We supply home-therapy aids to a large medical-aids manufacturer, which reviews our contract every year. It wants a powered glove that exercises a stroke patient's weak right hand, with a table-top drive unit and a mirror glove for the healthy left hand.

1. Volume is 30,000 sets a year. The customer may add glove sizes at a review, so as many tools as possible must carry over.
2. The glove fits hands 160 to 185 mm long and 80 to 95 mm wide.
3. From straight, it curls the three long fingers at least 180° in total, the little finger 150°, and the thumb 120° when exercised alone. It also opens the hand, and bends no digit more than 40° backward in total.
4. Each fingertip closes with at least 1 N. A full stroke takes no more than 6 s, either way.
5. The glove adds no more than 250 g to the hand. The drive unit stays within 135 x 75 x 55 mm with its leads unplugged.
6. A therapist can take any digit out of the exercise by hand, at the glove.
7. The weak hand closes and opens when the healthy hand does.
8. If the unit is stopped or loses power, the hand is let go.
9. It runs from a 5 V, 2 A USB-C supply.
10. Duty is two 20-minute sessions a day, 100,000 strokes in all. Our service bench must be able to change one digit's drive without unpicking a seam.
11. We mould and blow plastics and have a sewing room. Our injection presses take parts up to 120 mm long, and our blowing line cannot run elastomers.

## Design

The fingertip force sets the size of everything on the hand. From the first joint that must bend to the tip of a long finger is about 97 mm, so 1 N there asks 97 N mm at that joint. The drive also has to open the hand, weigh little, and put up with joints whose position I don't know.

**What pulls the finger**

Tendons are the first candidate. At 10 mm from the joint, a palm-side tendon needs about 10 N for that moment and presses it into the fingertip. Opening needs a second tendon, so five digits need ten cables and their winches. I prefer air: one bellows along the back of each digit, above a strip that bends but hardly stretches. Pressure lengthens the folds and the digit curls; vacuum shortens them and it opens. The pump stays on the table.

The folds are 19 mm outside and 10.5 at the root, with a 0.4 mm wall. The effective area is π/4 x (14.75 - 0.4)² = 162 mm², so 80 kPa gives 13 N. The axis lies 11.5 mm above the hinge, which makes 149 N mm. I allow 1.6 N mm a degree for the folds' own spring; at half travel, 20°, that leaves 117 N mm, or 1.2 N at the tip. Folds of 16 mm on the same root would have 130 mm² and a 10 mm lever: 104 - 32 = 72 N mm, or 0.7 N. That fails. Much above 19 won't fit either: an 80 mm palm gives 20 mm a finger, and the strip is already 19.5 wide.

Four folds make a group, and groups repeat every 16.8 mm. Long fingers have seven groups, little finger and thumb five. The first group of the thumb and long fingers lies on the back of the hand and does not bend. Each of the others travels 40°, starting 6° backward, so a long finger reaches 6 x 34 = 204° from straight, the little finger 170° and the thumb 136°.

**Holding 16 N on a soft strip**

At the 100 kPa relief pressure the thrust is 16 N, and the strip carries all of it from the base block at the wrist end to the tip cap. Its web is 14.5 x 1.2 mm, so the pull is 0.9 MPa, easy for TPU. Bending is the harder duty: 40° over the 5.5 mm of thin web between collars strains its faces about 8%, and over the 3.0 mm before the tip cap about 14%.

A one-piece strip for a long finger would be about 140 mm long, beyond the presses. I split it into links, each a tooth with its web and a tongue that lies in the next tooth or, at the wrist end, under the anchor. Three small moulds then make any digit in any glove size. I pay in sewing: a bar tack keeps every joint home, 26 a glove, besides the stitching of five anchors to the cuff.

ABS collars clip over the plain tube between groups and into the teeth. Cap and block take the thrust well above the strip and would rock off it, so their front legs are hooked under a bridge. Horns on collars, cap and block meet at 6° backward and take the vacuum.

The bellows wants an elastomer, but the blowing line can't run one, so it is LDPE, blown whole and straight with no core. The mould pinches the tip shut, which leaves each bellows one seal: an aluminium ferrule crimped over the neck on a grooved nipple. I estimate 16% strain in the folds at full travel, and 21% if a limp finger runs on at relief pressure. That is a lot for LDPE over 100,000 strokes, and it is the first thing I would test.

**Cloth that has to grow**

With finger joints about 11 mm below the strip, a 200° curl makes the back of the finger 11 x 3.5 = 38 mm longer. A tight glove would stop it. The fingertip therefore slides in a stall made 25 mm too long, and I count on the neoprene cuff to stretch for the other 13. Cuff and backs are die-cut flat; in this glove only the stalls and the web by the thumb take the hand's shape. Two hook straps close the cuff along the palm, so a stiff hand can be laid in.

**One pump, five digits**

A solenoid for each digit looks attractive, but five coils at 0.22 A, the pump at 0.9 A and a vent valve at 0.16 A make 2.16 A as they pull in, over the supply. Even pulled in by turns, they need five hoses to the hand or 75 g of valves on it. I use one air channel with two three-way solenoids that reverse the pump. Pump and coils then take at most 1.28 A, or 6.4 W. Each digit gets a bought quarter-turn stopcock on the glove. A two-way cock would trap the digit's air, and a finger shut off under pressure would stay curled with the power gone. These are three-way: shut, they close the pump's side and open the digit to a 1.8 mm hole in the cock's flank. The hole needs no hose, and the bodies stand 6 mm apart on the manifold, so it stays clear. The price of the one channel is that all digits get the same pressure together, so the thumb meets the side of the index and does not fold over the fingers.

The bending groups sweep about 35 cm³, and the folds already hold about 80. Filling them to 80 kPa takes 35 x 1.8 + 80 x 0.8 = 127 cm³ of free air. The pump gives 67 cm³/s unloaded and perhaps half that under load, so a stroke takes about 4 s.

A normally open valve vents pressure and vacuum alike when current fails. The relief valve opens before the pump's 110 kPa stall. There is no separate emergency stop; the power key drops the pump and all coils.

A wire from the mirror glove would lie across the patient's lap and need a second connector. I buy a flat radio button that the closing fingers press in a palm pocket. If no release is heard, the hand opens after 9 s.

A 7 mm hose runs to a small manifold over the wrist, and 6 mm tubes go on from there. Tub, lid and manifold housing are moulded in ABS, with draft on their walls; the front sheet is die-cut PC. The pump sits in rubber rings in the tub, the board hangs under the lid, and slack leads let the lid lift.

**Building and mending it**

The sewing room hooks and tacks the strips, sews on the cloth, and stitches the anchors. On the bench, each bellows is crimped, leak-tested and fitted with its collars, block and cap, then clipped into its strip. The manifold is closed before it is glued to its cloth tab, because the tab overlaps one of its two screws. Two low ribs under its base take the tab's end and one side; on a plain underside nothing would locate it. For service, a digit's actuator unclips and its tube pulls off.

**Against the brief**

- Volume and later sizes: strip, collar, cap and case tools carry over; the cloth dies change, and a digit with another number of groups needs its own bellows mould. 30,000 sets take 780,000 collars and as many bar tacks a year; mould cavities and sewing hours have to be worked out.
- Hand sizes: to be tested at both ends. The cuff's 13 mm of stretch is the doubt.
- Curl: the hinges allow 204°, 170° and 136°, but on a hand the cloth must also give its 38 mm; to be tested.
- Opening: vacuum of 40 kPa gives 74 N mm a joint, helped by the folds' spring; to be tested on a stiff hand.
- Backward bend: 36° at most where the horns meet, but the strip gives. I estimate another 12 to 17° a group on an empty glove, so there it is missed. On a hand the finger's own stiffness resists; to be tested. Before release each strip must be backed with a tape that does not stretch, and the horns must meet sooner, as 36° leaves only 4° for all the give in a long finger; to be tested on an empty glove at the pump's full vacuum. How far a taped strip still gives has to be worked out first: it sets the angle of the horns, and with that the bow of strips, backs and stalls.
- Fingertip force: 1.2 N at half travel by calculation, if the LDPE folds are no stiffer than I allow; to be tested. At full travel 149 - 64 = 85 N mm is left, on the shorter lever of a curled finger, and each newton by which the stretched cuff pulls back takes 11 N mm of it. That pull has to be worked out before release; if it is too strong, the stalls must be longer. A stiff hand takes its share first.
- Stroke time: about 4 s closing; both ways to be tested.
- Mass on the hand: about 190 g by estimate, to be weighed.
- Unit size: met, 118 x 62 x 46 mm with the hose socket.
- Taking digits out: met, with five stopcocks.
- Following the healthy hand: provided for; response to be tested.
- Letting go: met by the normally open vent for digits in the exercise, and by the hole in the cock's side for a digit taken out; release time to be tested. A cock left half-way shuts all three ways and still traps its digit's air: there the need is missed. The instructions must tell the therapist to turn it to its stop, and before release the handle needs a spring that won't let it rest between.
- Supply: met in running, about 1.3 A of 2 A, with only lamps and electronics to add; at standstill the pump's motor draws several times its 0.9 A, so its switch must bring it up gradually; the starting current is to be tested.
- 100,000 strokes: to be tested, and the weakest point. LDPE yields at about the 16% I estimate, so early cracks are likely; the folds must be made to strain less, by a thinner wall, as a group has no room for a fifth fold. At 4 s a stroke the pump runs about 110 hours; its life, and its heat over a 20-minute session, are still to be asked of its maker.
- Changing one digit's drive: no seam is touched, but the barbs come out only as the soft teeth give; to be tested.
- Presses: met, the longest injection moulding is 108 mm.

One smaller weakness stays: the walls beside the long case screws are thin, about 1.4 mm, and must be thickened.

The changes due before release are not yet in the model: it still has strips without the tape, horns that meet at 6° backward, cocks without the spring, and the folds and screw walls described here.

design.py (build123d, millimetres) builds the pieces and their assembly, and ends with product, the parts list, where each made piece names the folder of its shop programs. Its other words: bodies: what moves as one, the first standing still; joins: how the copies of a body hold; joints: a tree, each at 0 in the pose drawn; holds_by: the pair that keeps a setting, or hand, or load; stops: copies that meet at the end of a range; cables: drawn only; order: each copy with the way it comes from, and how far; show: about six seconds of the product at work; stands: false if it is held, hung or bolted down; flexes: a piece that bends as the hinge; slings: cloth or cord fast to two bodies; yearly: how many are made in a year; spec: the ratings, loads, sizes and flows of such a product; drives: what moves each axis; tools: tool points with their payload. Part 1 of 3:

FILE: design.py
"""Pneumatic hand rehabilitation glove (right hand, size M) with its pump unit and mirror glove."""

import math
from bisect import bisect
from itertools import accumulate, combinations

from build123d import *


def frame(at=(0, 0, 0), yaw=0, pitch=0, roll=0):
    """A place whose x is swung left by yaw and raised by pitch, and which is then rolled about x."""
    return Pos(*at) * Rot(Z=yaw) * Rot(Y=-pitch) * Rot(X=roll)


DRAFT, BORE_DRAFT, SHUT_OFF = 1, 0.5, 4
GATE_SINK = 0.6  # a gate's vestige stays within it
SCREW_D, PILOT_D, CLEAR_D, HEAD_ROOM_D = 2.2, 1.85, 2.5, 5  # thread-forming screws
SCREW_LONG, SCREW_SHORT = 9.5, 6.5
BOSS_D = 4.8

# Actuators. A digit's x runs to its tip, z out of its back, and z = 0 is the face of the fabric.
PITCH = 16.8  # collar to collar along the strip
STRIP_W, STRIP_T, SADDLE_L, SADDLE_W, SADDLE_H = 14.5, 1.2, 10, 19.5, 6.5  # web and teeth
TONGUE_T, TONGUE_W, HEEL_L = 2.4, 7, 0.8  # each link ends in a T, whose head lies in the tooth behind it
HINGE_Z, AXIS_Z = TONGUE_T + STRIP_T / 2, 14.5  # a digit bends in the strip's web, half way up the teeth
LEVER = AXIS_Z - HINGE_Z
BACKWARD = 6  # degrees by which each group of folds is drawn back when its stop horns meet, as drawn
BOW_R = PITCH / 2 / math.tan(math.radians(BACKWARD / 2)) + HINGE_Z  # the face of the fabric, as drawn
FINGER_BEND, THUMB_BEND = 40, 40  # travel of each group from there: a long finger curls 204 degrees, the little one 170, the thumb alone 136
FIST, PINCH, THUMB_FIST = 34, 22, (14, 27, 36, 38)  # a group's bend in the closed fingers; in all digits as the thumb meets the side of the index; in the thumb's four groups once it has bowed on it
PRESSURE, RELIEF = 0.08, 0.1  # working and highest pressure, N/mm2
BELLOWS_D, ROOT_D, BELLOWS_WALL, CREST_R, ROOT_R = 19, 10.5, 0.4, 0.5, 0.6  # the mean wall, and the radii inside its bends
FOLDS, FOLD_PITCH = 4, 3.2  # strained 16% at a finger's full travel and working pressure, 21% if it runs on into the palm at the highest
FOLD_SPRING = 1.6  # N mm a degree that a group and its strip take for themselves
FOLDS_L = FOLDS * FOLD_PITCH
SPAN = PITCH * math.cos(math.radians(BACKWARD / 2)) - 2 * LEVER * math.sin(math.radians(BACKWARD / 2))  # collar to collar on the axis
LAND = (SPAN - FOLDS_L) / 2  # plain tube on each side of a station
FACE = LAND + ROOT_R  # from a station to the flank of the next fold
NECK_D, NECK_L = 12, 11  # the neck has no folds to thin it, so its wall is thick; the blow pin sizes its bore
FERRULE_T, FERRULE_L, CRIMP = 0.5, 9.5, 0.2  # the one seal of a bellows: the neck is stretched over the spigot, and the ferrule crimped so deep into it
SPIGOT_D, SPIGOT_L, SPIGOT_BORE, NIPPLE_FLANGE, NIPPLE_SHANK = 10, 10, 6.5, (12, 1.8), 2.4
KNOB_D, KNOB_L, KNOB_R = 12.5, 3.5, 1.5  # the mould pinches the tip shut, and it ends clear of the cap's sloping nose
HORN_W, HORN_T, HORN_Y, HORN_Z = 2, 1.6, 8.1, SADDLE_H + 1
COLLAR_D, COLLAR_T, COLLAR_TOP, VISOR_L, VISOR_W, VISOR_T, VISOR_Z = 17, 2.6, 25.5, 8, 11, 1.1, 19.5
FOLD_PLAY, SEAT_PLAY = 0.35, 0.1  # round the folds, and round what lies in a slot
FOOT_L, FOOT_W, LEG_T, LEG_Z, CATCH, CATCH_Z = 6, 12, 1.6, 2.6, 0.8, 3.8  # clip under each collar
BODY_Z, SHELL_T = SADDLE_H + 0.2, 1.7  # underside and wall of cap and block
CAP_NOSE, CAP_TOP, CAP_SLOPE = 10, 23.5, 18
BLOCK_L, BLOCK_TOP = 14.8, 24  # behind its station
COLLAR_FEET, CAP_FEET, BLOCK_FEET = [(-FOOT_L / 2, FOOT_L / 2)], [(-3.8, -0.2), (8, 9.8)], [(-3.8, -0.2), (13.1, 16)]  # along x, away from the folds
HOOK_L, HOOK_ROOT = 2, 0.3  # the thrust of the folds levers cap and block, so their front legs are hooked under a closed bridge; a bevel fills the hook's root
GUSSET_L = 1  # from the top of those legs up to the face, under the round of the first crest
END_SADDLE, END_POCKET = (-7.5, 12), (1.8, 6)
ANCHOR_SPAN, ANCHOR_W, ANCHOR_TEETH = (-7.2, 18.4), 20.6, [(-7, 2), (11, 18)]
TAIL_L = 11.5  # the first link's tongue runs on under the anchor

# Tubes and their barbs: (stem, crest, bore, length)
TUBE_D, TUBE_BORE = 7, 4
BARB = (4.5, 4.9, 2.5, 7.5)  # for tube of 4 mm bore
BRANCH_D, BRANCH_BORE = 6, 3
BRANCH_LEADS = (0.29, 0.22)  # where a finger's tube turns, as shares of its free length from valve and nipple
BRANCH_BARB = (4.1, 4.4, 2.2, 6)  # for tube of 3 mm bore
SMALL_TUBE_D, SMALL_TUBE_BORE = 5, 3
SMALL_BARB = (3.4, 3.8, 1.5, 6)  # for tube of 3 mm bore

# Hand valves, about the axis of their tube
COCK_D, COCK_H = 10, 10
COCK_VENT_D = 1.8  # the third way, a plain hole in the body's side: a shut valve opens its digit to it
PLUG_D, PLUG_END = 6.4, -6.2
HUB_D, HANDLE_L, HANDLE_W, HANDLE_Z, HANDLE_TOP = 9.5, 22, 4, 8, 13
WING_T = 2.3  # one wing lies above the other, so that neighbours can both be shut; level wings would pass by tilting on their tubes
LUG_W, LUG_H = 3, 1.5  # two quarter-turn stops

# Manifold, x toward the fingers
MANIFOLD_L, MANIFOLD_W, MANIFOLD_H, MANIFOLD_WALL = 33, 60, 15, 1.6
FRONT_R, REAR_R = 3, 9
PORT_Z = MANIFOLD_H / 2
COCK_X, COCK_PITCH = 22.5, 16
COCK_Y = [(1.5 - k) * COCK_PITCH for k in range(4)]
REAR_Y = (COCK_PITCH, -COCK_PITCH)  # thumb branch, hose
RAIL_X, RAIL_D, RAIL_BORE, RAIL_L, SHANK_D, FLANGE_D = -5, 8, 5, 53.6, 5, 7.6  # distributor
RIDGE_H = 0.3  # the energy director of its end plug
LINK_X, NOTCH_D = 4, 7.1  # the shoulder that backs each link tube, and a notch that lets it swell over the valve's barb
MANIFOLD_SCREWS = [(6, y) for y in REAR_Y]
LABEL_T, LABEL_EDGE, FILM_PLAY = 0.5, 1.8, 0.25  # play round what is die-cut
TAB = dict(width=25, legs=(26, 16), angle=19, radius=20, corner=4)  # cloth tongue from the manifold down to the cuff
TAB_AT = (14, 4)  # where it starts to curve down, on the manifold

# Powered glove. The hand's x runs to the fingers, y to the thumb, z out of its back.
HAND = frame((187, -167, 31.5), 98, 29, 21)
MANIFOLD = HAND * frame((-3.5, -5, 33), 0, -10, 6)  # it lies on top of the wrist
THUMB_COCK = HAND * frame((11.5, 63.5, 0.5), 8, 0, -95)
CUFF = HAND * frame((0, 8, 0.5), -5, -21.5, 0)
BACK = HAND * frame((72, 0, 12.3), 0, -10, 1) * Rot(Z=-7)  # x along the ring finger; the cloth lies flat across the knuckles, where the hand arches it
DIGITS = {  # groups of folds, and where the base block lies on the back of the hand
    "index": (7, frame((-6.5, 28, -1), 18, 0, -6)),
    "middle": (7, frame((-1.5, 2.5), 5)),
    "ring": (7, frame((0, -21))),
    "little": (5, frame((4.5, -44.5), -3.5)),
    "thumb": (5, frame((-19.5, 60.5, -25), 29, 0, -72)),
}
CLOTH, LINING, CUFF_T = 1.5, 1, 2  # neoprene faced with stretch jersey
CUFF_SPAN, SEAM_GAP = (2, 77), 0.1
PALM, HAND_EDGE = frame((46, 0, -7), 0, 14, 165), frame((46, -50, 22), -17, 0, 97)  # two flats of the cuff; the other three lie under the anchors
CUFF_RADII = (14, 8, 40, 26, 18)  # from the palm over the edge and the back of the hand, and round the ball of the thumb
# Finger stalls. The strip takes the whole thrust of the folds, from base block to tip cap.
# The back of a curling finger needs 38 mm more: the finger slides 25 further into its stall, which is that much too long,
# and the cuff gives 13 in the 40 mm between the wrist and the anchors. The manifold follows on its tab.
POCKETS = {"finger": (72, 25, 26.5), "little": (72, 23, 22), "thumb": (58, 26, 22)}  # length, width, depth
SEAM_L, TIP_L = 66, 36  # a stall's straight seam edge laps the bowed edge of the back over this length; its tapering end
BACK_W, BACK_TIP = {"little": 21, "thumb": 21}, 17  # the cloth under a strip, and how far it runs past the last station
THUMB_SHIFT = (POCKETS["thumb"][1] - BACK_W["thumb"]) / 2 - LINING  # its stall stands out toward the index
FINGER_BACK_W, LAP_X = 23, 7  # from there on the back laps the cuff
ROOTS = {  # the back of each digit from the cuff on: its right edge, its left edge
    "index": ([(LAP_X, -13), (36, -17), (42, -17.5)], [(LAP_X, 10), (14, 13.5), (42, 12.5)]),
    "middle": ([(LAP_X, -12), (36, -13.3), (42, -13.5)], [(LAP_X, 13.5), (36, 17), (42, 17)]),
    "ring": ([(LAP_X, -11.5), (36, -12.5), (42, -12.7)], [(LAP_X, 12), (36, 13.3), (42, 13.5)]),
}
WEB_PLACE = Pos(11.5, -BACK_W["thumb"] / 2, -16) * Rot(X=90) * Rot(Z=-14)  # from the thumb's base block to the corner of the web's seams with cuff and index
WEB = [  # x along the thumb, then (depth, height) from the edge of its strip toward the index
    (6, [(4, 9), (10, 16), (17, 20), (26, 24)]),
    (15, [(4, 8), (10, 15), (17, 19.5), (27, 23.5)]),
    (23, [(4.5, 7.5), (10.5, 15), (18, 20), (29, 24.5)]),
    (28.5, [(5, 7), (11.5, 15), (20, 21), (31, 24)]),
    (31.5, [(5, 6.5), (12, 14.5), (21, 19), (31, 16)]),
    (33.5, [(5, 6), (12, 13), (21, 13.5), (29, 0)]),
    (37, [(5, 5.5), (11, 9.5), (17.5, 7.5), (22, 0)]),
    (44, [(4, 4), (9.5, 5.5), (14.5, 4), (17.5, 0)]),
]
WEB_SIDE = [(47, 4), (33, 4), (20, 3.5), (11, 2.5), (6, 1.3), (3.8, 0.1)]  # and on along the side of the thumb: so far from its tip, so high
WRIST_STRAP, WRIST_STRAP_X = dict(width=25, length=38, corner=8), -25  # faced with hook tape
PALM_STRAP, PALM_STRAP_X = dict(width=18, length=70, corner=7), 14

# Mirror glove, on the left hand: x to the fingers, the thumb toward -y
MIRROR = frame((-160.5, -157, 20.6), 105, 30, -13)
MIRROR_ROWS = [(0, -35, 35, -20, 20, 2.8, 0), (22, -38, 37, -20, 20, 2.8, 0), (46, -39, 41, -20, 20, 3, 0),
               (72, -40, 42, -18, 18, 3, 0), (100, -40, 40, -14, 14, 3.5, 0), (124, -34, 34, -6, 6, 4, 0)]
MIRROR_SEAM = 0.5
STALL_D, STALL_PITCH, STALL_FROM, STALL_TO, CREASE_R = 22, 18, 92, 140, 0.5
FOURCHETTE_L, FOURCHETTE_H = 20, 10
OPENING_AT, OPENING_L, OPENING_W, OPENING_TOP = (58, 11), 18, 38, 20.6
SLIT_W = 3  # the opening runs out to the wrist under the flap
EYELETS, EYELET_D = [(92, -21), (119, -23)], 2  # air holes over the index finger
BINDING_D = 3  # tape folded over the wrist's edge
SIDE_SEAM = [(2, -25, 16.4), (27, -28.5, 15.9), (43, -31, 15.2), (57, -33.5, 13.6), (69, -36, 11.2), (91, -37, 9.4), (107, -36.3, 7.9), (120, -35, 7.1), (138, -35, 7.1)]  # along the thumb's side
SLEEVE = frame((71.5, -86), -60)  # the mouth of the thumb's sleeve; x runs out along the thumb
SLEEVE_MOUTH, SLEEVE_FLARE = (23, 24.5), (3, 8.5)  # high and wide; degrees by which each side spreads toward the hand
SLEEVE_R, SLEEVE_L, SLEEVE_ROOT_Y, THUMB_HOLE_Y = 10.4, 85, -24, -41  # the edge of the thumb hole is turned out into the sleeve
FLAP = dict(width=46, legs=(24, 24), angle=20, radius=70, corner=17)
FLAP_PLACE = frame((FLAP["width"] / 2, 10, 19.7), 0, 0, 2)
SWITCH = (30, 22, 6)  # radio palm switch
SWITCH_PLACE = frame((84, 0, -15.4), 0, 8, 180)
POCKET_GRIP = 0.4  # the pocket is stretched over the switch, which slides out for a new cell
SWITCH_POCKET = dict(length=SWITCH[0], width=SWITCH[1] + 2 * (LINING - POCKET_GRIP), depth=SWITCH[2] + LINING - POCKET_GRIP, crown=2.5, over=36)

# Pump unit, about the middle of its underside
UNIT_L, UNIT_W, UNIT_H, UNIT_R = 108, 62, 46, 19
WALL, TUB_DRAFT, TUB_EDGE_R, FOOT_D, FOOT_H = 2, 2.5, 3, 8, 1.5
FLOOR_Z, RIM_Z, RIM_W, RIM_PROUD, PANEL_T = FOOT_H + WALL, 42.5, 3, 0.5, 1
DECK_TOP = UNIT_H - PANEL_T
DECK_Z = DECK_TOP - WALL
CASE_SCREWS = [(x, y) for x in (-41.5, 41.5) for y in (-22, 22)]
FEET = [(x, y) for x in (-32, 32) for y in (-18, 18)]
PILLAR_D, PILLAR_TOP = 7.6, 30
KEY_X, KEY_PITCH, KEY_D, KEY_FLANGE_D, LENS_T = 37, 13.7, 9, 11, 1.2
KEYS = [(KEY_X, k * KEY_PITCH) for k in (1, 0, -1)]
DIGIT_W, DIGIT_H, BAR_W = 24, 34, 3
BARS = {"a": (0, DIGIT_H / 2, 18, 0), "b": (DIGIT_W / 2, DIGIT_H / 4, 11, 90), "c": (DIGIT_W / 2, -DIGIT_H / 4, 11, 90), "d": (0, -DIGIT_H / 2, 18, 0),
        "e": (-DIGIT_W / 2, -DIGIT_H / 4, 11, 90), "f": (-DIGIT_W / 2, DIGIT_H / 4, 11, 90), "g": (0, 0, 18, 0)}  # x, y, length, turn
LENS_L, LENS_W, WELL_H = 31, 41, 3.6
BOARD_Z, BOARD_T = 35.4, 1.6  # the board and all below it
BOARD_TOP = BOARD_Z + BOARD_T
BOARD_OUTLINE = [(-28, -26), (33, -26), (45, -14), (45, 14), (33, 26), (6, 26), (6, 29), (-6, 29), (-6, 26), (-28, 26)]
BOARD_SCREWS = [(x, y) for x in (-13, 26) for y in (-22.8, 22.8)]
SOCKET_X, SOCKET_Y = -27.2, {lead: k * 9.6 for k, lead in zip((-2, -1, 1, 2), ("pump", "vent", "outlet", "inlet"))}
USB_Y, USB_NOTCH = 30, 12.8
VENT_W, RIM_VENT_H = 1.6, 6  # cooling air enters under motor and coils, and leaves by the rim of the rear wall
FLOOR_VENTS = [*[(x, 0, 18) for x in (29, 33, 37, 41)], *[(x, -12.5, 18) for x in (-24, -20, -16)], *[(x, 17.5, 13) for x in (3, 6, 9)]]  # x, y, length
RIM_VENTS = [side * x for side in (-1, 1) for x in range(12, 33, 4)]
SPRING_D, SPRING_WIRE, SPRING_TAIL, TAIL_HOLE_D = 7, 0.4, 2.4, 0.7
PUMP_Y, PUMP_Z, PUMP_X = -12.5, 18.2, (-36, -5, 21)  # the motor's end, its flange, the head's face
MOTOR_D, PUMP_HEAD_D, SLEEVE_T, SLEEVE_GRIP, RING_L = 24.4, 27, 2, 0.3, 8
CRADLE_X = (-28, -12)  # a rubber ring in each; between them the motor is bare
SOLENOID, SOLENOID_Y, SOLENOID_X = (18, 15, 13), 17.5, (-3, 21)  # frame; the tail's root and the head's face
SOLENOID_Z = (PUMP_Z - SOLENOID[2] / 2, PUMP_Z + SOLENOID[2] / 2)
END_PLAY, FIN_L = 0.3, 5  # fins on the floor stop pump and solenoids lengthwise: the face, the way the fin runs from it, its y and top
END_STOPS = [(PUMP_X[0], -1, PUMP_Y - 6.5, 16), *[(PUMP_X[2], 1, PUMP_Y + y, 16) for y in (-6.5, 6.5)], *[(x, side, SOLENOID_Y - 4.5, 28) for x, side in zip(SOLENOID_X, (-1, 1))]]
RETAINER_X, RETAINER_Y, RETAINER_Z = (-19, 13), 5.8, 26
PAD, PAD_GAP = (18, 13, 1.5), 1  # foam over the solenoids, squeezed by a third
RETAINER_SCREWS = [(x, RETAINER_Y) for x in (-12, 7)]
AIR_X, AIR_Z, AIR_SPAN, AIR_BARBS, AIR_BORE = -44, 27.5, (-7.5, 15.5), (6, 12.5), 4
STEM_D, STEM_L, TAPPING_D, TAPPED_L, DRILLED_L, PORT_D = 5, 4.4, 4.2, 5, 6.2, 9  # M5 stems of hose socket, relief valve and vent valve
VENT_Y, VENT_DROP, VENT_D, VENT_L = -1, 10, 10, 13  # the vent valve hangs under the air block
COUPLING_D, COUPLING_SOCKET_L, COUPLING_PLUG_L, WAIST_D = 8, 11, 10, 6.4
NOSE_D, NOSE_L = 5, 7
RECEIVER, RECEIVER_X, AERIAL, PIN_PITCH, PIN_HOLE_D, HEADER_H = (14, 9, 2.2), -21, (3.5, 12), 2.54, 1, 2.5  # radio module for the mirror glove


# Fabric
def section(x, y0, y1, z0, z1, n, mid, slope, side):
    """The outline across X at x: y0 to y1 wide at height mid, z0 to z1 high. n: 2 an ellipse, 3 full, 6 nearly square; (above, below) if they differ. Both halves lean in from mid by slope, the draft."""
    y, half, edges = (y0 + y1) / 2, (y1 - y0) / 2, []
    for high, power in zip((z1 - mid, z0 - mid), n if isinstance(n, tuple) else (n, n)):
        if abs(high) < 1e-6:
            edges.append(Edge.make_line((x, y1, mid), (x, y0, mid)))
            continue
        lean = min(slope * abs(high), 0.6 * half)
        turns = [k * math.pi / 400 for k in range(401)]
        rise = [abs(math.sin(t)) ** (2 / power) if 0 < k < 400 else 0 for k, t in enumerate(turns)]
        fine = [Vector(x, y + (half - lean * r) * math.copysign(abs(math.cos(t)) ** (2 / power), math.cos(t)), mid + high * r) for t, r in zip(turns, rise)]
        run = [0, *accumulate((b - a).length for a, b in zip(fine, fine[1:]))]
        spots = [(bisect(run, s := run[-1] * k / 12) - 1, s) for k in range(1, 12)]
        points = [fine[0], *(fine[i] + (fine[i + 1] - fine[i]) * ((s - run[i]) / (run[i + 1] - run[i])) for i, s in spots), fine[-1]]
        ways = [Vector(0, -lean, way * high).normalized() * (run[-1] / 12) for way in (1, -1)]
        edges.append(Edge.make_spline(points, ways, parameters=list(range(13)), scale=False))
    return Wire([edges[side < 0], Edge.make_line((x, y0, mid), (x, y1, mid))] if side else edges)


def rounded(s, depth, how):
    """Rows that close the end s over depth: a "dome", a barrel about "y" or "z" (which narrows at its tip, for draft), or "flat" with an edge of that radius."""
    x, y0, y1, z0, z1, n, mid = s
    y, out = (y0 + y1) / 2, []
    for f in (0.12, 0.2, 0.3, 0.4, 0.5, 0.6, 0.7, 0.8, 0.87, 0.93, 0.97, 0.99, 1):
        fy, fz = {"dome": (f, f), "y": (1, f), "z": (f, 1 - (1 - f) ** 4 * 1.3), "flat": (1, 1)}[how]
        edge = abs(depth) * (1 - f) * (how == "flat")
        out.append((x + depth * (1 - math.sqrt(1 - f * f)), y + (y0 - y) * fy + edge, y + (y1 - y) * fy - edge, mid + (z0 - mid) * fz + edge, mid + (z1 - mid) * fz - edge, n, mid))
    return out


def even(rows):
    """Rows at even steps, on curves that pass through the given ones and never overshoot them: a loft through uneven sections bulges."""
    flat = [(*r[:5], *(r[5] if isinstance(r[5], tuple) else (r[5], r[5])), r[6]) for r in rows]
    steps = [math.hypot(b[0] - a[0], max(abs(v - u) for u, v in zip(a[1:5], b[1:5]))) for a, b in zip(flat, flat[1:])]
    rates = [[(v - u) / h for u, v in zip(a, b)] for a, b, h in zip(flat, flat[1:], steps)]
    slopes = [rates[0], *([2 * p * q / (p + q) if p * q > 0 else 0 for p, q in zip(a, b)] for a, b in zip(rates, rates[1:])), rates[-1]]
    out, count = [], min(max(round(sum(steps) / 15), 20), 40)
    for i in range(count):
        s, k = i * sum(steps) / (count - 1), 0
        while k < len(steps) - 1 and s > steps[k]:
            s, k = s - steps[k], k + 1
        t, h = s / steps[k], steps[k]
        r = [(1 + 2 * t) * (1 - t) ** 2 * a + t * (1 - t) ** 2 * h * p + t * t * (3 - 2 * t) * b + t * t * (t - 1) * h * q for a, b, p, q in zip(flat[k], flat[k + 1], slopes[k], slopes[k + 1])]
        out.append((*r[:5], (r[5], r[6]), r[7]))
    return out


def laid(rows, wall, start, end, past):
    rows = [(*r[:5], r[5] if len(r) > 5 else 2.5, r[6] if len(r) > 6 else (r[3] + r[4]) / 2) for r in rows]
    if wall:
        slope = lambda k, i: (rows[min(k + 1, len(rows) - 1)][i] - rows[max(k - 1, 0)][i]) / (rows[min(k + 1, len(rows) - 1)][0] - rows[max(k - 1, 0)][0])
        rows = [(r[0], *(r[i] + wall * math.hypot(1, slope(k, i)) * (1 if i % 2 else -1) for i in range(1, 5)), *r[5:]) for k, r in enumerate(rows)]
    for way, how in ((1, start), (-1, end)):
        first, rest = (rows[0], rows[1:]) if way > 0 else (rows[-1], rows[-2::-1])
        first = (first[0] + way * (wall if how else -past * bool(wall)), *first[1:])
        rows = ((rounded(first, way * max(how[0] - wall, 1), how[1]) if how else [first]) + rest)[::way]
    return even(rows)


def body(rows, wall=0.0, start=None, end=None, side=0, past=1.0, draft=1.5, at=Plane.XY):
    """A smooth solid along X through rows (x, y0, y1, z0, z1, n, mid); n and mid may be left off; mid = z0 (a flat bottom) is for solid bodies with square or dome ends only.
    start, end: (depth, "dome", "y", "z" or "flat") closes that end inside the first or last x, round or with an edge radius, and the next row lies further in than depth; None cuts it square and leaves it open.
    With wall: the room inside, which runs past an open end. side: 1 or -1 gives only what lies above or below mid; a room then reaches 1 past it, so that a half shell is the one less the other. at: where X, Y and Z lie."""
    rows = [(*r[:6], r[6] - side * bool(wall)) for r in laid(rows, wall, start, end, past)]
    near = [(rows[max(k - 1, 0)], rows[min(k + 1, len(rows) - 1)]) for k in range(len(rows))]
    steep = [min(math.hypot(1, max(abs(b[1] - a[1]), abs(b[2] - a[2])) / (b[0] - a[0])), 4) for a, b in near]
    return Solid.make_loft([at * section(*r, math.tan(math.radians(draft)) * s, side) for r, s in zip(rows, steep)])


def bow(x):
    """The place on a digit's cloth at x along it from its base block."""
    return Pos(Z=BOW_R) * Rot(Y=-x / PITCH * BACKWARD) * Pos(Z=-BOW_R)


def bowed_room(radius):
    """All that lies within radius of the axis about which a digit is bowed."""
    return Solid.make_cylinder(radius, 6 * PITCH, Plane((0, -3 * PITCH, BOW_R), x_dir=(0, 0, 1), z_dir=(0, 1, 0)))


def stall_place(d):
    """From the last station to the tip of a stall's seam. Its z points to the palm."""
    sag = (SEAM_L / 2) ** 2 / (2 * BOW_R)
    return bow(BACK_TIP + LINING - SEAM_L / 2) * Pos(SEAM_L / 2, -THUMB_SHIFT * (d == "thumb"), sag - LINING) * Rot(X=180)


def stall_row(d, back, wall):
    """A stall's section so far from its tip. Its belly follows the bow of the digit."""
    _, width, depth = POCKETS.get(d, POCKETS["finger"])
    nose = lambda length: math.sqrt(1 - (max(length - back, 0) / (length - wall)) ** 2)
    y, z = (width / 2 - wall) * nose(width / 2), (depth + LINING / 2 - wall) * nose(TIP_L) ** 1.4 - max(back - TIP_L, 0) ** 2 / (2 * BOW_R)
    return -back, -y, y, -LINING / 2 - z, z - LINING / 2, 2.5, -LINING / 2


def finger_body(d, wall=0.0):
    """The outside of a stall, or with wall the finger in it, mirrored in its seam."""
    length = POCKETS.get(d, POCKETS["finger"])[0] + 3 * wall
    return Solid.make_loft([section(*row, 0, 0) for row in even([stall_row(d, wall + length * (k / 24) ** 2, wall) for k in range(1, 25)])])


def make_pocket(d):
    """The palm side of a digit, in one piece from its mouth to the tip, as the finger stretches it. The web closes one side of the thumb's."""
    with BuildPart() as pocket:
        add(finger_body(d))
        add(finger_body(d, LINING), mode=Mode.SUBTRACT)
        split(bisect_by=Plane.XY)
        if d == "thumb":
            split(bisect_by=Plane.XZ.offset(THUMB_SHIFT - BACK_W[d] / 2))
    return pocket.part


def channel_line(width, depth, crown, over, inset):
    """The outer (inset 0) or inner face of a channel, from flange to flange."""
    y, low, high = width / 2 - inset, LINING - inset, depth - inset
    return FilletPolyline((-over / 2, low), (-y, low), (-y, high), (y, high), (y, low), (over / 2, low), radius=[LINING + inset, crown - inset, crown - inset, LINING + inset])


def make_channel(width, depth, crown, length, over):
    """A band of cloth folded to a channel, with a seam flange on each side."""
    with BuildPart() as channel:
        with BuildSketch(Plane.YZ) as profile:
            with BuildLine():
                for inset in (0, LINING):
                    channel_line(width, depth, crown, over, inset)
                for y in (-over / 2, over / 2):
                    Line((y, 0), (y, LINING))
            make_face()
        extrude(profile.sketch, amount=length / 2, both=True)
    return channel.part


def wrap_body(sides, radii, room, wall):
    """What a rolled blank encloses within room, so far inside: flats, with a round from each to the next."""
    with BuildPart() as wrapped:
        add(room)
        for side in sides:
            split(bisect_by=side.offset(-wall), keep=Keep.BOTTOM)
        for *pair, radius in zip(sides, sides[1:] + sides[:1], radii):
            fillet(min(wrapped.edges(), key=lambda edge: sum(abs(side.to_local_coords(edge.center()).Z + wall) for side in pair)), radius - wall)
    return wrapped.part


def wrap_faces(middle, sides, *cuts):
    """The middle of a rolled cloth, open at both ends and slit along its first flat."""
    walls = [face for face in middle.faces() if face.geom_type != GeomType.PLANE or any(face.normal_at().dot(side.z_dir) > 0.99 for side in sides)]
    return Shell(walls).cut(sides[0] * Solid.make_box(200, SEAM_GAP, 4 * CUFF_T, Plane((-100, -SEAM_GAP / 2, -2 * CUFF_T))), *cuts).faces()


def make_wrap(faces, thickness):
    with BuildPart() as cloth:
        thicken(faces, thickness / 2, both=True)
    return cloth.part


CUFF_SIDES = [Plane(place) for place in (PALM, HAND_EDGE, *[CUFF.inverse() * BACK * DIGITS[d][1] for d in ("ring", "index", "thumb")])]


def cuff_faces():
    """One blank, rolled round the hand and open along the palm."""
    room = Solid.make_box(CUFF_SPAN[1] - CUFF_SPAN[0], 200, 200, Plane((CUFF_SPAN[0], -100, -100)))
    return wrap_faces(wrap_body(CUFF_SIDES, CUFF_RADII, room, CUFF_T / 2), CUFF_SIDES)


FINGERS = list(DIGITS)[:4]


def panel_outline(d, k):
    """Corners (x, y) or (x, y, radius) of the back's panel about a digit's station k. 
    here it is cut in panels of two groups, which butt under the teeth and share their bar tacks"""
    half = BACK_W.get(d, FINGER_BACK_W) / 2
    front = [(PITCH + BACK_TIP, y, half - 1) if k == DIGITS[d][0] - 1 else (PITCH, y) for y in (-half, half)]
    if k == 2 and d in ROOTS:
        right, left = ([(x - k * PITCH, y) for x, y in edge] for edge in ROOTS[d])
        return [*right, *front, *left[::-1]]
    rear = -PITCH if k else LAP_X - 4
    return [(rear, -half), *front, (rear, half)]


def make_back_panel(d, k):
    """Cut flat, and bowed with its digit."""
    outline = [((bow(x) * Pos(Z=-LINING / 2)).position.X, *rest) for x, *rest in panel_outline(d, k)]
    with BuildPart() as panel:
        with BuildSketch() as plan:
            Polygon(*[p[:2] for p in outline], align=None)
            for x, y, *radius in outline:
                if radius:
                    fillet(plan.vertices().sort_by_distance((x, y))[0], *radius)
        extrude(plan.sketch, amount=PITCH, both=True)
        add(bowed_room(BOW_R + LINING), mode=Mode.INTERSECT)
        add(bowed_room(BOW_R), mode=Mode.SUBTRACT)
    return panel.part


def web_arches():
    """The inside of the web, as arches from the edge of the thumb's strip: to the index, round the crotch, then to the seam of the thumb's stall."""
    seen, edge = WEB_PLACE.inverse(), LINING - BACK_W["thumb"] / 2
    arches = [[seen * bow(x) * Pos(0, edge - height, -depth) for depth, height in ((LINING / 2, 0), *points)] for x, points in WEB]
    stall, side = seen * bow(DIGITS["thumb"][0] * PITCH) * stall_place("thumb"), -edge - THUMB_SHIFT
    for back, height in WEB_SIDE:
        _, _, half, _, top, n, mid = stall_row("thumb", back, LINING / 2)
        near, far = back * (SEAM_L - back) / (2 * BOW_R) - LINING / 2, mid + (top - mid) * (1 - (side / half) ** n) ** (1 / n)
        arches.append([stall * Pos(-back, side + rise * height, near + share * (far - near)) for share, rise in ((0, 0), (0.2, 0.7), (0.5, 1), (0.8, 0.7), (1, 0))])
    rails = [Edge.make_spline([place.position for place in rail], parameters=list(range(len(arches)))).geom_adaptor() for rail in zip(*arches)]
    return [Edge.make_spline([Vector(rail.Value(k / 3)) for rail in rails], parameters=list(range(len(rails)))) for k in range(3 * len(arches) - 2)]


def make_web():
    """One piece from the index over the web and along the side of the thumb, as the hand stretches it."""
    with BuildPart() as web:
        inside = Face.make_surface_from_array_of_points([[Vector(arch.geom_adaptor().Value(k / 3)) for k in range(13)] for arch in web_arches()[::-1]])
        thicken(inside, LINING)
        for seam in (Plane.XY, Plane.YZ, Plane.ZX):
            split(bisect_by=seam)
    return web.part


def make_hook_strap(width, length, corner):
    """It lies across the palm's opening; its free end is rounded."""
    with BuildPart() as strap:
        with BuildSketch() as plan:
            Rectangle(length, width)
            fillet(plan.vertices().group_by(Axis.X)[-1], corner)
        extrude(plan.sketch, amount=CLOTH)
    return strap.part


def make_strap(width, legs, angle, radius, corner):
    """A band that lies on z = 0 up to y = 0 and then curves down; its free end is rounded."""
    with BuildPart() as strap:
        with BuildSketch(Plane.YZ) as side:
            with BuildLine():
                ends = []
                for r in (radius, radius + CLOTH):
                    flat = Line((-legs[0], r - radius), (0, r - radius))
                    arc = JernArc(flat @ 1, (1, 0), r, -angle)
                    ends.append((flat @ 0, PolarLine(arc @ 1, legs[1], -angle) @ 1))
                for pair in zip(*ends):
                    Line(*pair)
            make_face()
        extrude(side.sketch, amount=width / 2, both=True)
        fillet([e for e in strap.edges() if abs(e.length - CLOTH) < 0.01 and e.center().Y > legs[1] / 2], corner)
    return strap.part


SLEEVE_SIDES = [Plane(SLEEVE * Rot(X=180 + 90 * k) * Pos(Z=SLEEVE_MOUTH[k % 2] / 2) * Rot(Y=SLEEVE_FLARE[k % 2])) for k in range(4)]  # from the seam on the palm side
SLEEVE_RADII = [SLEEVE_R] * len(SLEEVE_SIDES)


def sleeve_body(wall):
    """What lies so far inside the thumb's sleeve."""
    room = SLEEVE * Solid.make_box(SLEEVE_L, SLEEVE_L, SLEEVE_L, Plane((-SLEEVE_L, -SLEEVE_L / 2, -SLEEVE_L / 2)))
    return wrap_body(SLEEVE_SIDES, SLEEVE_RADII, room, wall).split(Plane.XZ.offset(-SLEEVE_ROOT_Y))


def sleeve_faces():
    """One blank, rolled to a sleeve that tapers from the side of the hand to its mouth."""
    return wrap_faces(sleeve_body(CLOTH / 2), SLEEVE_SIDES, body(MIRROR_ROWS, MIRROR_SEAM, draft=0))


def mirror_hand(wall, back):
    """The mirror glove's outside, or with wall the hand inside it."""
    with BuildPart() as hand:
        add(body(MIRROR_ROWS, wall, past=2, draft=0))
        add(Pos(Z=MIRROR_SEAM if back else -MIRROR_SEAM) * sleeve_body(CLOTH + wall))
        if wall:
            fillet(hand.edges(Select.NEW), wall + 0.5)
        with BuildSketch(Plane.YZ.offset(STALL_FROM)) as stalls:
            with GridLocations(STALL_PITCH, 0, 4, 1):
                Circle(STALL_D / 2 - wall)
            fillet([v for v in stalls.vertices() if abs(v.Y) > 1], CREASE_R + wall)
        extrude(stalls.sketch, amount=STALL_TO - STALL_FROM + 2 * wall, dir=(1, 0, 0))
        if back:
            with BuildSketch(Plane.XY.offset(5)) as opening:
                with Locations(OPENING_AT):
                    Ellipse(OPENING_L / 2 + CLOTH - wall, OPENING_W / 2 + CLOTH - wall)
                    Rectangle(OPENING_AT[0] + 2 * bool(wall), SLIT_W + 2 * (CLOTH - wall), align=(Align.MAX, Align.CENTER))
            extrude(opening.sketch, amount=OPENING_TOP - 5 + 2 * wall)
            if wall:
                fillet([e for e in hand.edges(Select.NEW).filter_by(GeomType.BSPLINE) if e.bounding_box().size.X > SLIT_W], wall + 0.1)
    return hand.part


def make_mirror_half(back):
    with BuildPart() as half:
        add(mirror_hand(0, back))
        add(mirror_hand(CLOTH, back), mode=Mode.SUBTRACT)
        split(bisect_by=Plane.XY.offset(MIRROR_SEAM if back else -MIRROR_SEAM), keep=Keep.TOP if back else Keep.BOTTOM)
        split(bisect_by=Plane.ZX.offset(THUMB_HOLE_Y))
        if back:
            with Locations(EYELETS):
                Hole(EYELET_D / 2)
    return half.part


def make_binding():
    """Round the mirror glove's wrist, from one side of the slit to the other."""
    _, y0, y1, z0, z1, n, mid = MIRROR_ROWS[0]
    rim = section(0.3 - BINDING_D / 2, y0 + CLOTH / 2, y1 - CLOTH / 2, z0 + CLOTH / 2 + MIRROR_SEAM, z1 - CLOTH / 2 - MIRROR_SEAM, n, mid, 0, 0)
    start, gap = rim.param_at_point(rim.closest_points((0, OPENING_AT[1] - SLIT_W, z1))[0]), 2 * SLIT_W / rim.length
    with BuildPart() as binding:
        with BuildLine() as path:
            Spline(*[rim @ ((start + (1 - gap) * k / 32) % 1) for k in range(33)])
        with BuildSketch(Plane(path.line @ 0, z_dir=path.line % 0)) as fold:
            Circle(BINDING_D / 2)
        sweep(fold.sketch, path.wire())
    return binding.part


def make_fourchette():
    """The wall between two fingers of the mirror glove."""
    with BuildPart() as fourchette:
        with BuildSketch() as plan:
            RectangleRounded(FOURCHETTE_L, FOURCHETTE_H, 1)
        extrude(plan.sketch, amount=LINING)
    return fourchette.part


def make_palm_switch():
    with BuildPart() as switch:
        Box(*SWITCH, align=(Align.CENTER, Align.CENTER, Align.MIN))
        fillet(switch.edges().filter_by(Axis.Z), 5)
        fillet(switch.edges().group_by(Axis.Z)[-1], 2)
    return switch.part


# Actuators
def turned(points, plane=Plane.XY):
    """A solid of revolution from (along, radius) points: about x, or on Plane.ZX about z."""
    with BuildPart() as part:
        with BuildSketch(plane) as profile:
            with BuildLine():
                Polyline(*points, close=True)
            make_face()
        revolve(profile.sketch, axis=Axis(plane.origin, plane.x_dir))
    return part.part


def barb(size=BARB, root=0.0):
    """A hose barb along +x, which reaches back by root into what carries it."""
    stem, crest, _, length = size
    return turned([(-root, 0), (-root, stem / 2), (length - 3.5, stem / 2), (length - 3, crest / 2), (length, stem / 2 - 0.1), (length, 0)])


def airway(d, start, end, slope=0.01):
    """A cored passage along x, which narrows a little from start to end."""
    return turned([(start, 0), (start, d / 2), (end, d / 2 - abs(end - start) * slope), (end, 0)])


HALF_STEP = Pos(PITCH / 2, 0, HINGE_Z) * Rot(Y=-BACKWARD / 2)
STEP = HALF_STEP * Rot(Y=-BACKWARD / 2) * Pos(PITCH / 2, 0, -HINGE_Z)
AHEAD = frame((0, 0, AXIS_Z), 0, BACKWARD / 2)  # the axis of the folds ahead of a station
TURN = Rot(Z=180)


def on_axis(x, side=1):
    """The plane across the folds ahead of a station (side 1) or behind it (-1), at x along their axis."""
    return Plane((0, 0, AXIS_Z), z_dir=(side, 0, math.tan(math.radians(BACKWARD / 2)))).offset(x)


def bellows_body(groups, wall=0.0, neck=NECK_L):
    """All within the outside of a bellows, or with wall the air in it."""
    crest, root = BELLOWS_D / 2 - BELLOWS_WALL - CREST_R, ROOT_D / 2 + ROOT_R  # the centres of the bends
    crest_r, root_r, tube_r, knob_r, tip = CREST_R + BELLOWS_WALL - wall, ROOT_R + wall, ROOT_D / 2 - wall, KNOB_D / 2 - wall, groups * SPAN
    flank = math.sqrt((FOLD_PITCH / 2) ** 2 + (crest - root) ** 2 - (crest_r + root_r) ** 2)
    rise = math.degrees(math.atan2(crest - root, FOLD_PITCH / 2) + math.atan2(crest_r + root_r, flank))
    with BuildPart() as tube:
        with BuildSketch() as profile:
            with BuildLine():
                neck_r = tube_r if wall else NECK_D / 2
                mouth, at = (-neck, neck_r), (1, tube_r)
                Polyline(mouth, (-0.8, neck_r), (-0.2, neck_r - (NECK_D - ROOT_D) / 2), at)
                for group in range(groups):
                    edge = Line(at, (group * SPAN + LAND, tube_r))
                    for k in range(FOLDS):
                        for radius, turn, slope in ((root_r, 2 * rise if k else rise, rise), (crest_r, -2 * rise, -rise)):
                            edge = PolarLine(JernArc(edge @ 1, edge % 1, radius, turn) @ 1, flank, slope)
                    at = JernArc(edge @ 1, edge % 1, root_r, rise) @ 1
                Polyline(at, (tip + wall / 2, tube_r), (tip + 0.6 + wall / 2, knob_r), (tip + KNOB_L - wall, knob_r), (tip + KNOB_L - wall, 0), (-neck, 0), mouth)
            make_face()
            fillet(profile.vertices().group_by(Axis.X)[-2], crest_r)
            fillet(profile.vertices().group_by(Axis.X)[-1].sort_by(Axis.Y)[-1], KNOB_R - wall)
        revolve(profile.sketch, axis=Axis.X)
    return tube.part


def make_bellows(groups):
    """One blown tube a digit, open only at its neck."""
    with BuildPart() as bellows:
        add(bellows_body(groups))
        add(bellows_body(groups, BELLOWS_WALL, NECK_L + 1), mode=Mode.SUBTRACT)
    return bellows.part


# Each bellows is blown whole and has no joint along its digit. It bends all along it, so the assembly
# draws it span by span on the digit's links. A span is no piece of its own
SPANS = ("root", "span", "tip")


def span_zero(groups, span):
    """Where a span's origin lies on the whole bellows: at the collar behind it."""
    return Pos(X=(0, groups // 2 - 1, groups - 1)[SPANS.index(span)] * SPAN)


def make_bellows_span(groups, span):
    rear, front = (Plane(frame((x, 0), 0, side * BACKWARD / 3) * Plane.YZ.location) for x, side in ((-0.1, -1), (SPAN + 0.1, 1)))
    with BuildPart() as length:
        add(span_zero(groups, span).inverse() * make_bellows(groups))
        if span != "root":
            split(bisect_by=rear, keep=Keep.TOP)
        if span != "tip":
            split(bisect_by=Plane.YZ.offset(0.1) if span == "root" else front, keep=Keep.BOTTOM)
    return length.part


NIPPLE_ROOT = NIPPLE_FLANGE[1] + NIPPLE_SHANK


def nipple_cores():
    """The passage, by the way its pins leave."""
    return {"-X": [airway(SPIGOT_BORE, -SPIGOT_L, 0, 0.005)], "+X": [airway(BRANCH_BARB[2], NIPPLE_ROOT + BRANCH_BARB[3], 0, 0.005)]}


def make_nipple():
    """The bellows' neck ends at x = 0; the ferrule presses it into the two grooves of the spigot."""
    r, (flange_d, flange_t) = SPIGOT_D / 2, NIPPLE_FLANGE
    with BuildPart() as nipple:
        add(turned([(-SPIGOT_L, 0), (-SPIGOT_L, r - 0.4), (1 - SPIGOT_L, r), *[(x + dx, r - dr) for x in (-7.5, -4) for dx, dr in ((0, 0), (0.1, 0.3), (2, 0))], (0, r),
                    (0.05, flange_d / 2), (flange_t - 0.1, flange_d / 2), (flange_t, SHANK_D / 2), (NIPPLE_ROOT, SHANK_D / 2), (NIPPLE_ROOT, 0)]))
        with Locations((NIPPLE_ROOT, 0)):
            add(barb(BRANCH_BARB))
        fillet([e for e in nipple.edges().filter_by(GeomType.CIRCLE) if abs(e.arc_center.X - NIPPLE_ROOT) < 0.01 and e.radius < SHANK_D / 2 - 0.1], 0.3)
        for cores in nipple_cores().values():
            add(cores, mode=Mode.SUBTRACT)
    return nipple.part


def make_ferrule():
    """As crimped."""
    r = NECK_D / 2 - CRIMP
    return turned([(-FERRULE_L, r), (-FERRULE_L, r + FERRULE_T), (0, r + FERRULE_T), (0, r)])


THROAT = FOOT_W - 2 * LEG_T


def legs(span, top=BODY_Z + 0.6):
    """Two barbed legs over a span of x, drafted from its start; cut down to CATCH_Z they are hooks."""
    y = FOOT_W / 2
    with BuildPart() as pair:
        with BuildSketch(Plane.YZ.offset(span[0])) as profile:
            Polygon((y - LEG_T, LEG_Z), (y - 0.2, LEG_Z), (y + CATCH, CATCH_Z - 0.4), (y + CATCH, CATCH_Z), (y, CATCH_Z), (y, AXIS_Z), (y - LEG_T, AXIS_Z), align=None)
            mirror(about=Plane.YZ)
        extrude(profile.sketch, amount=abs(span[1] - span[0]), dir=(math.copysign(1, span[1] - span[0]), 0, 0), taper=DRAFT)
        split(bisect_by=Plane.XY.offset(top), keep=Keep.BOTTOM)
    return pair.part


def slot(d, span):
    """A seat on the axis for something d across, open downward; a bellows snaps in between the legs."""
    with BuildPart() as room:
        with BuildSketch(Plane.YZ.offset(span[0])) as profile:
            with Locations((0, AXIS_Z)):
                Circle(d / 2 + SEAT_PLAY)
                Rectangle(min(d + SEAT_PLAY, THROAT), AXIS_Z, align=(Align.CENTER, Align.MAX))
        extrude(profile.sketch, amount=span[1] - span[0], dir=(1, 0, 0))
    return room.part


def fold_room(start):
    """The room for the folds, from start toward -x."""
    return Pos(Z=AXIS_Z) * airway(BELLOWS_D + 2 * FOLD_PLAY, start, -PITCH / 2, -0.01)


def crest_room():
    """The room for the first fold before cap or block. Its cone leaves a gusset at the root of each front leg."""
    r = BELLOWS_D / 2
    return Pos(Z=AXIS_Z) * turned([(-PITCH / 2, 0), (-PITCH / 2, r + SEAT_PLAY), (-FACE - GUSSET_L, r), (GUSSET_L - FACE, r - 2 * GUSSET_L), (GUSSET_L - FACE, 0)])


def horns():
    """Two spurs toward -x, under the sides of the folds. They meet those of the next station, so that vacuum can't bend the finger further back."""
    with BuildPart() as spurs:
        with BuildSketch(Plane.YZ) as root:
            with Locations([(y, HORN_Z) for y in (-HORN_Y, HORN_Y)]):
                RectangleRounded(HORN_W, HORN_T, 0.4)
        extrude(root.sketch, amount=PITCH / 2, dir=(-1, 0, 0), taper=BORE_DRAFT)
        split(bisect_by=on_axis(SPAN / 2 - 0.01, -1), keep=Keep.BOTTOM)
    return spurs.part

def make_collar():
    """A clip over the plain tube between two groups, with a visor over the nearest folds. The strip's tooth holds its legs together."""
    with BuildPart() as collar:
        with BuildSketch(Plane.YZ) as visor:
            with Locations((0, AXIS_Z)):
                Circle(BELLOWS_D / 2 + FOLD_PLAY + VISOR_T)
                Trapezoid(VISOR_W + 4, COLLAR_TOP - AXIS_Z, 80, align=(Align.CENTER, Align.MIN))
            split(bisect_by=Plane.ZX.offset(VISOR_Z))
        extrude(visor.sketch, amount=VISOR_L / 2, dir=(-1, 0, 0), taper=BORE_DRAFT)
        with BuildSketch(Plane.YZ) as web:
            with Locations((0, SADDLE_H)):
                RectangleRounded(2 * HORN_Y + HORN_W + 0.4, VISOR_Z - SADDLE_H + 0.5, 0.4, align=(Align.CENTER, Align.MIN))
        extrude(web.sketch, amount=COLLAR_T / 2, dir=(-1, 0, 0))
        add(legs((0, -FOOT_L / 2)))
        add([fold_room(-COLLAR_T / 2), slot(ROOT_D, (-FOOT_L, 0))], mode=Mode.SUBTRACT)
        add(horns())
        mirror(about=Plane.YZ)
    return collar.part


NOSE = Plane((CAP_NOSE, 0, BODY_Z), z_dir=(1, 0, math.tan(math.radians(CAP_SLOPE))))
CAP = dict(top=CAP_TOP, crown=6.5, end=NOSE, feet=CAP_FEET, seat=ROOT_D + 0.2)
BLOCK = dict(top=BLOCK_TOP, crown=1, end=Plane.YZ.offset(BLOCK_L), feet=BLOCK_FEET, seat=ROOT_D)


def bay(top, crown, end, feet, **_):
    """The room in cap or block, open downward between its two pairs of legs."""
    with BuildPart() as room:
        with BuildSketch(Plane.XY.offset(BODY_Z)) as plan:
            with Locations((feet[0][1], 0)):
                Rectangle(feet[1][0] - feet[0][1], COLLAR_D - 2 * SHELL_T, align=(Align.MIN, Align.CENTER))
        extrude(plan.sketch, amount=top - SHELL_T - BODY_Z, taper=BORE_DRAFT)
        fillet(room.edges().group_by(Axis.Z)[-1].filter_by(Axis.X), max(crown - SHELL_T, 0.5))
        split(bisect_by=end.offset(0.1 - SHELL_T), keep=Keep.BOTTOM)
    return room.part


def end_shell(top, crown, end, feet, seat):
    """Cap or block, with the folds toward -x. They bear on its face."""
    with BuildPart() as shell:
        with BuildSketch(Plane.YZ.offset(-FACE - 1)) as outline:
            with Locations((0, BODY_Z)):
                Rectangle(COLLAR_D, top - BODY_Z, align=(Align.CENTER, Align.MIN))
            fillet(outline.vertices().group_by(Axis.Y)[-1], crown)
        extrude(outline.sketch, amount=end.origin.X + FACE + 2, taper=DRAFT)
        split(bisect_by=end, keep=Keep.BOTTOM)
        split(bisect_by=on_axis(FACE - 0.05, -1), keep=Keep.BOTTOM)
        with BuildPart(mode=Mode.PRIVATE) as front:
            add([*[legs((-FACE - 0.5, x), BODY_Z + 2 * GUSSET_L) for x in feet[0]], legs((-FACE - 0.5, feet[0][0] - HOOK_L), CATCH_Z - SEAT_PLAY)])
            add(legs((-FACE - 0.5, feet[0][0] - HOOK_L)).split(Plane((feet[0][0] - HOOK_ROOT, 0, CATCH_Z - SEAT_PLAY), z_dir=(1, 0, -1))))
            add(crest_room(), mode=Mode.SUBTRACT)
        add([front.part, legs(feet[1]), horns()])
        add([bay(top, crown, end, feet), slot(seat, (-FOOT_L, 0))], mode=Mode.SUBTRACT)
    return shell.part


def make_tip_cap():
    """Its slot takes the bellows behind the knob, by which vacuum pulls."""
    return end_shell(**CAP)


def make_base_block():
    """It faces the wrist, and shuts nipple and ferrule in between its two walls."""
    with BuildPart() as block:
        add(end_shell(**BLOCK))
        add(slot(SHANK_D, (BLOCK_L - SHELL_T - 0.5, BLOCK_L)), mode=Mode.SUBTRACT)
    return block.part


def plate(span, width, start, top, r, taper=0):
    with BuildPart() as block:
        with BuildSketch(Plane.XY.offset(start)) as plan:
            with Locations((sum(span) / 2, 0)):
                RectangleRounded(span[1] - span[0], width, r)
        extrude(plan.sketch, amount=top - start, taper=taper)
    return block.part


def window(foot, width, height, start=-1):
    return plate((foot[0] - SEAT_PLAY, foot[1] + SEAT_PLAY), width, start, height, 0.05)


def under_room(feet):
    """The room under a tooth's lips, and under the bridge for the hooks of cap and block."""
    reach, inner = FOOT_W / 2 + CATCH + SEAT_PLAY, THROAT / 2 - SEAT_PLAY
    hooks = [Pos(Y=side * (reach + inner) / 2) * window((feet[0][0] - HOOK_L, feet[0][1]), reach - inner, CATCH_Z) for side in (-1, 1) if feet != COLLAR_FEET]
    return [*[window(foot, 2 * reach, CATCH_Z) for foot in feet], *hooks]


def windows(feet):
    return [*[window(foot, FOOT_W, SADDLE_H + 1, CATCH_Z) for foot in feet], *under_room(feet)]


def tooth(span):
    """Hollowed for the folds."""
    with BuildPart() as saddle:
        add(plate(span, SADDLE_W, 0, SADDLE_H, 1, 2))
        add(Pos(Z=AXIS_Z) * airway(BELLOWS_D - SEAT_PLAY, *span, 0), mode=Mode.SUBTRACT)
    return saddle.part


def tongue_room():
    return plate((0, SADDLE_L / 2 + HEEL_L), TONGUE_W + 3 * SEAT_PLAY, -0.5, TONGUE_T + STRIP_T, 0.5, SHUT_OFF)


def link_sides(span):
    """(x, z) along the underside and along the top of a link, from the heel of its tongue over the web to its tooth."""
    behind, heel, face = STEP.inverse(), (-ANCHOR_SPAN[0] if span == "root" else SADDLE_L / 2) + SEAT_PLAY, END_SADDLE[0] if span == "tip" else -SADDLE_L / 2
    web = lambda start, z, end: [behind * Pos(start, 0, z), behind * HALF_STEP * Pos(Z=(z - HINGE_Z) / math.cos(math.radians(BACKWARD / 2))), Pos(end, 0, z)]
    under = [behind * Pos(X=heel), behind * Pos(X=heel + HEEL_L), *web(heel + HEEL_L, TONGUE_T, face - 0.4), Pos(X=face - 0.2), Pos(X=face + HEEL_L)]
    return [[(place.position.X, place.position.Z) for place in side] for side in (under, web(heel, TONGUE_T + STRIP_T, face + HEEL_L))]


def make_strip_link(span):
    """A tooth with the web behind it, in which the digit bends. The web runs on as a tongue into the next tooth toward the wrist, or under the anchor:
    its head takes the pull, and a bar tack through tooth, tongue and cloth keeps it home. Three small moulds serve every digit and glove size."""
    length, feet = (END_SADDLE, CAP_FEET) if span == "tip" else ((-SADDLE_L / 2, SADDLE_L / 2), COLLAR_FEET)
    behind, lean, (under, upper) = STEP.inverse(), BACKWARD + DRAFT, link_sides(span)
    with BuildPart() as link:
        add(tooth(length))
        with BuildSketch(Plane.XZ) as web:
            Polygon(*under, *upper[::-1], align=None)
        extrude(web.sketch, amount=STRIP_W / 2, both=True)
        if span == "root":
            add([behind * TURN * part for part in (plate((ANCHOR_SPAN[0] - HEEL_L, TAIL_L), FOOT_W, 0, TONGUE_T, 0.5, DRAFT), plate(BLOCK_FEET[0], TONGUE_W, TONGUE_T / 2, CATCH_Z, 1, lean))])
        else:
            add([behind * part for part in (plate((-FOOT_L / 3, SADDLE_L / 2 + HEEL_L), TONGUE_W, 0, TONGUE_T + STRIP_T, 0.5, SHUT_OFF), plate(COLLAR_FEET[0], FOOT_W + 2 * CATCH, 0, LEG_Z - GATE_SINK, 0.5, lean))])
        add([*windows(feet), plate(END_POCKET, FOOT_W, SADDLE_H, TONGUE_T, 1, DRAFT) if span == "tip" else tongue_room()], mode=Mode.SUBTRACT)
    return link.part


def tail_room():
    return window((ANCHOR_SPAN[0] - 1, TAIL_L), FOOT_W + 2 * SEAT_PLAY, TONGUE_T)


def make_anchor():
    """It faces the wrist. Between its teeth a box stitch goes through anchor, strip and cuff."""
    with BuildPart() as anchor:
        add([plate(ANCHOR_SPAN, ANCHOR_W, 0, TONGUE_T + STRIP_T, 0.6), *map(tooth, ANCHOR_TEETH)])
        add([tail_room(), *windows(BLOCK_FEET)], mode=Mode.SUBTRACT)
    return anchor.part


# Hand valves and manifold
def make_valve_body():
    """A bought stopcock."""
    with BuildPart() as cock:
        for way in (1, -1):
            with BuildSketch() as plan:
                Circle(COCK_D / 2)
            extrude(plan.sketch, amount=way * COCK_H / 2, taper=DRAFT)
        with PolarLocations(COCK_D / 2, 2):
            add(barb(BRANCH_BARB, 1))
            add(airway(BRANCH_BARB[2], BRANCH_BARB[3], -COCK_D / 2), mode=Mode.SUBTRACT)
        Hole(PLUG_D / 2)
        add(Rot(Z=90) * airway(COCK_VENT_D, 0, COCK_D, 0), mode=Mode.SUBTRACT)  # the vent, which the plug covers while the valve is open
        with PolarLocations(0, 2), Locations((LUG_W / 2, -LUG_W / 2, COCK_H / 2 - LUG_H)):  # each lug's quarter turn
            Box(COCK_D, COCK_D, LUG_H, align=(Align.MAX, Align.MIN, Align.MIN), mode=Mode.SUBTRACT)
    return cock.part


def make_valve_handle():
    """Its plug and wing handle in one; the greased plug is 0.04 tight, and a bead under the body keeps it in."""
    r, z = PLUG_D / 2 + 0.02, COCK_H / 2 + 0.1
    with BuildPart() as handle:
        add(turned([(PLUG_END, 0), (PLUG_END, r - 0.3), (-z, r + 0.3), (-z, r), (z, r), (z, HUB_D / 2 - 0.1),
                    (HANDLE_Z, HUB_D / 2), (HANDLE_TOP - 0.5, HUB_D / 2), (HANDLE_TOP, HUB_D / 2 - 0.5), (HANDLE_TOP, 0)], Plane.ZX))
        for way, level in ((1, HANDLE_TOP - 0.05 - WING_T / 2), (-1, HANDLE_Z + 0.05 + WING_T / 2)):
            with BuildSketch(Plane.YZ) as wing:
                with Locations((0, level)):
                    RectangleRounded(HANDLE_W + 0.4, WING_T, 0.8)
            extrude(wing.sketch, amount=HANDLE_L / 2, dir=(way, 0, 0), taper=BORE_DRAFT)
        fillet([e for f in handle.faces().filter_by(Axis.X) if abs(f.center().X) > HUB_D / 2 for e in f.edges()], 0.6)
        with Locations((0, 0, z)):
            Box(LUG_W, HUB_D - 0.4, LUG_H, align=(Align.CENTER, Align.CENTER, Align.MAX))
        Cylinder(BRANCH_BARB[2] / 2, COCK_D, rotation=(0, 90, 0), mode=Mode.SUBTRACT)
        add(Rot(Z=-90) * airway(COCK_VENT_D, 0, COCK_D / 2, 0), mode=Mode.SUBTRACT)  # the stem of its T bore, which a quarter turn brings to the digit's side
        add(post(5.4, HANDLE_TOP, COCK_H / 2 + 1.5), mode=Mode.SUBTRACT)
    return handle.part


def manifold_plan(inset=0.0):
    with BuildSketch() as plan:
        Rectangle(MANIFOLD_L - 2 * inset, MANIFOLD_W - 2 * inset)
        fillet(plan.vertices().group_by(Axis.X)[0], REAR_R - inset)
        fillet(plan.vertices().group_by(Axis.X)[-1], max(FRONT_R - inset, 1))
    return plan.sketch


def manifold_room(way):
    """The inside of the base (-1) or cover (1), from the seam between them."""
    with BuildPart() as room:
        extrude(manifold_plan(MANIFOLD_WALL), amount=PORT_Z - MANIFOLD_WALL - LABEL_T * (way > 0), dir=(0, 0, way), taper=DRAFT)
        fillet(room.faces().sort_by(Axis.Z)[-(way > 0)].edges(), MANIFOLD_WALL / 2)
    return room.part


def tube_notches():
    return [Pos(x, y) * turned([(-2.5, 0), (-2.5, d / 2), (2.5, d / 2), (2.5, 0)]) for x, d, ys in ((MANIFOLD_L / 2, NOTCH_D, COCK_Y), (-MANIFOLD_L / 2, SHANK_D + 0.1, REAR_Y)) for y in ys]


def manifold_half(way):
    with BuildPart() as half:
        extrude(manifold_plan(), amount=PORT_Z, dir=(0, 0, way), taper=DRAFT)
        fillet(half.faces().sort_by(Axis.Z)[-(way > 0)].edges(), 1 if way > 0 else 1.5 * MANIFOLD_WALL)
        add(manifold_room(way), mode=Mode.SUBTRACT)
        add(tube_notches(), mode=Mode.SUBTRACT)
        with Locations([(RAIL_X, y, way * RAIL_D / 2) for y in (-20, 0, 20)]):  # ribs that hold the distributor
            Box(6, 1.2, PORT_Z - RAIL_D / 2 - 1, align=(Align.CENTER, Align.CENTER, Align.MIN if way > 0 else Align.MAX))
    return half.part


def post(d, start, end, taper=DRAFT):
    """A round boss or hole along z, d across at start, which narrows toward end."""
    return turned([(start, 0), (start, d / 2), (end, d / 2 - abs(end - start) * math.tan(math.radians(taper))), (end, 0)], Plane.ZX)


SEAT_Z = -3.6  # the manifold screws' heads, from the seam


def tab_ribs():
    """Two low ribs under the base, against the end and one side of its tab."""
    end, side = TAB_AT[0] - TAB["legs"][0] - FILM_PLAY, TAB_AT[1] - TAB["width"] / 2 - FILM_PLAY
    root, tip = 0.5 - PORT_Z, -PORT_Z - 1
    return [Pos(Y=TAB_AT[1]) * plate((end - 1.2, end), 20, root, tip, 0.3, DRAFT), Pos(Y=side - 0.6) * plate((end + 1, end + 15), 1.2, root, tip, 0.3, DRAFT)]


def make_manifold_base():
    with BuildPart() as base:
        add(manifold_half(-1))
        add(tab_ribs())
        with Locations(MANIFOLD_SCREWS):
            add(post(7.6, -PORT_Z + 1, -1))
            add([post(HEAD_ROOM_D, -PORT_Z, SEAT_Z), post(CLEAR_D, SEAT_Z, 0, 0), post(BOSS_D + 0.1, 0, -2, 0)], mode=Mode.SUBTRACT)
    return base.part


def make_manifold_cover():
    with BuildPart() as cover:
        add(manifold_half(1))
        with Locations(MANIFOLD_SCREWS):
            add(post(BOSS_D + 0.1, PORT_Z - 1, -2, 0.5))
            add(post(PILOT_D, -2, SEAT_Z + SCREW_SHORT + 1.5, 0.5), mode=Mode.SUBTRACT)
        extrude(Pos(Z=PORT_Z) * manifold_plan(LABEL_EDGE - FILM_PLAY), amount=-LABEL_T, mode=Mode.SUBTRACT)
    return cover.part


def make_label():
    with BuildPart() as label:
        extrude(manifold_plan(LABEL_EDGE), amount=LABEL_T)
    return label.part


REAR_ROOT = -MANIFOLD_L / 2 - 0.2 - RAIL_X  # where the rear barbs begin, from the rail
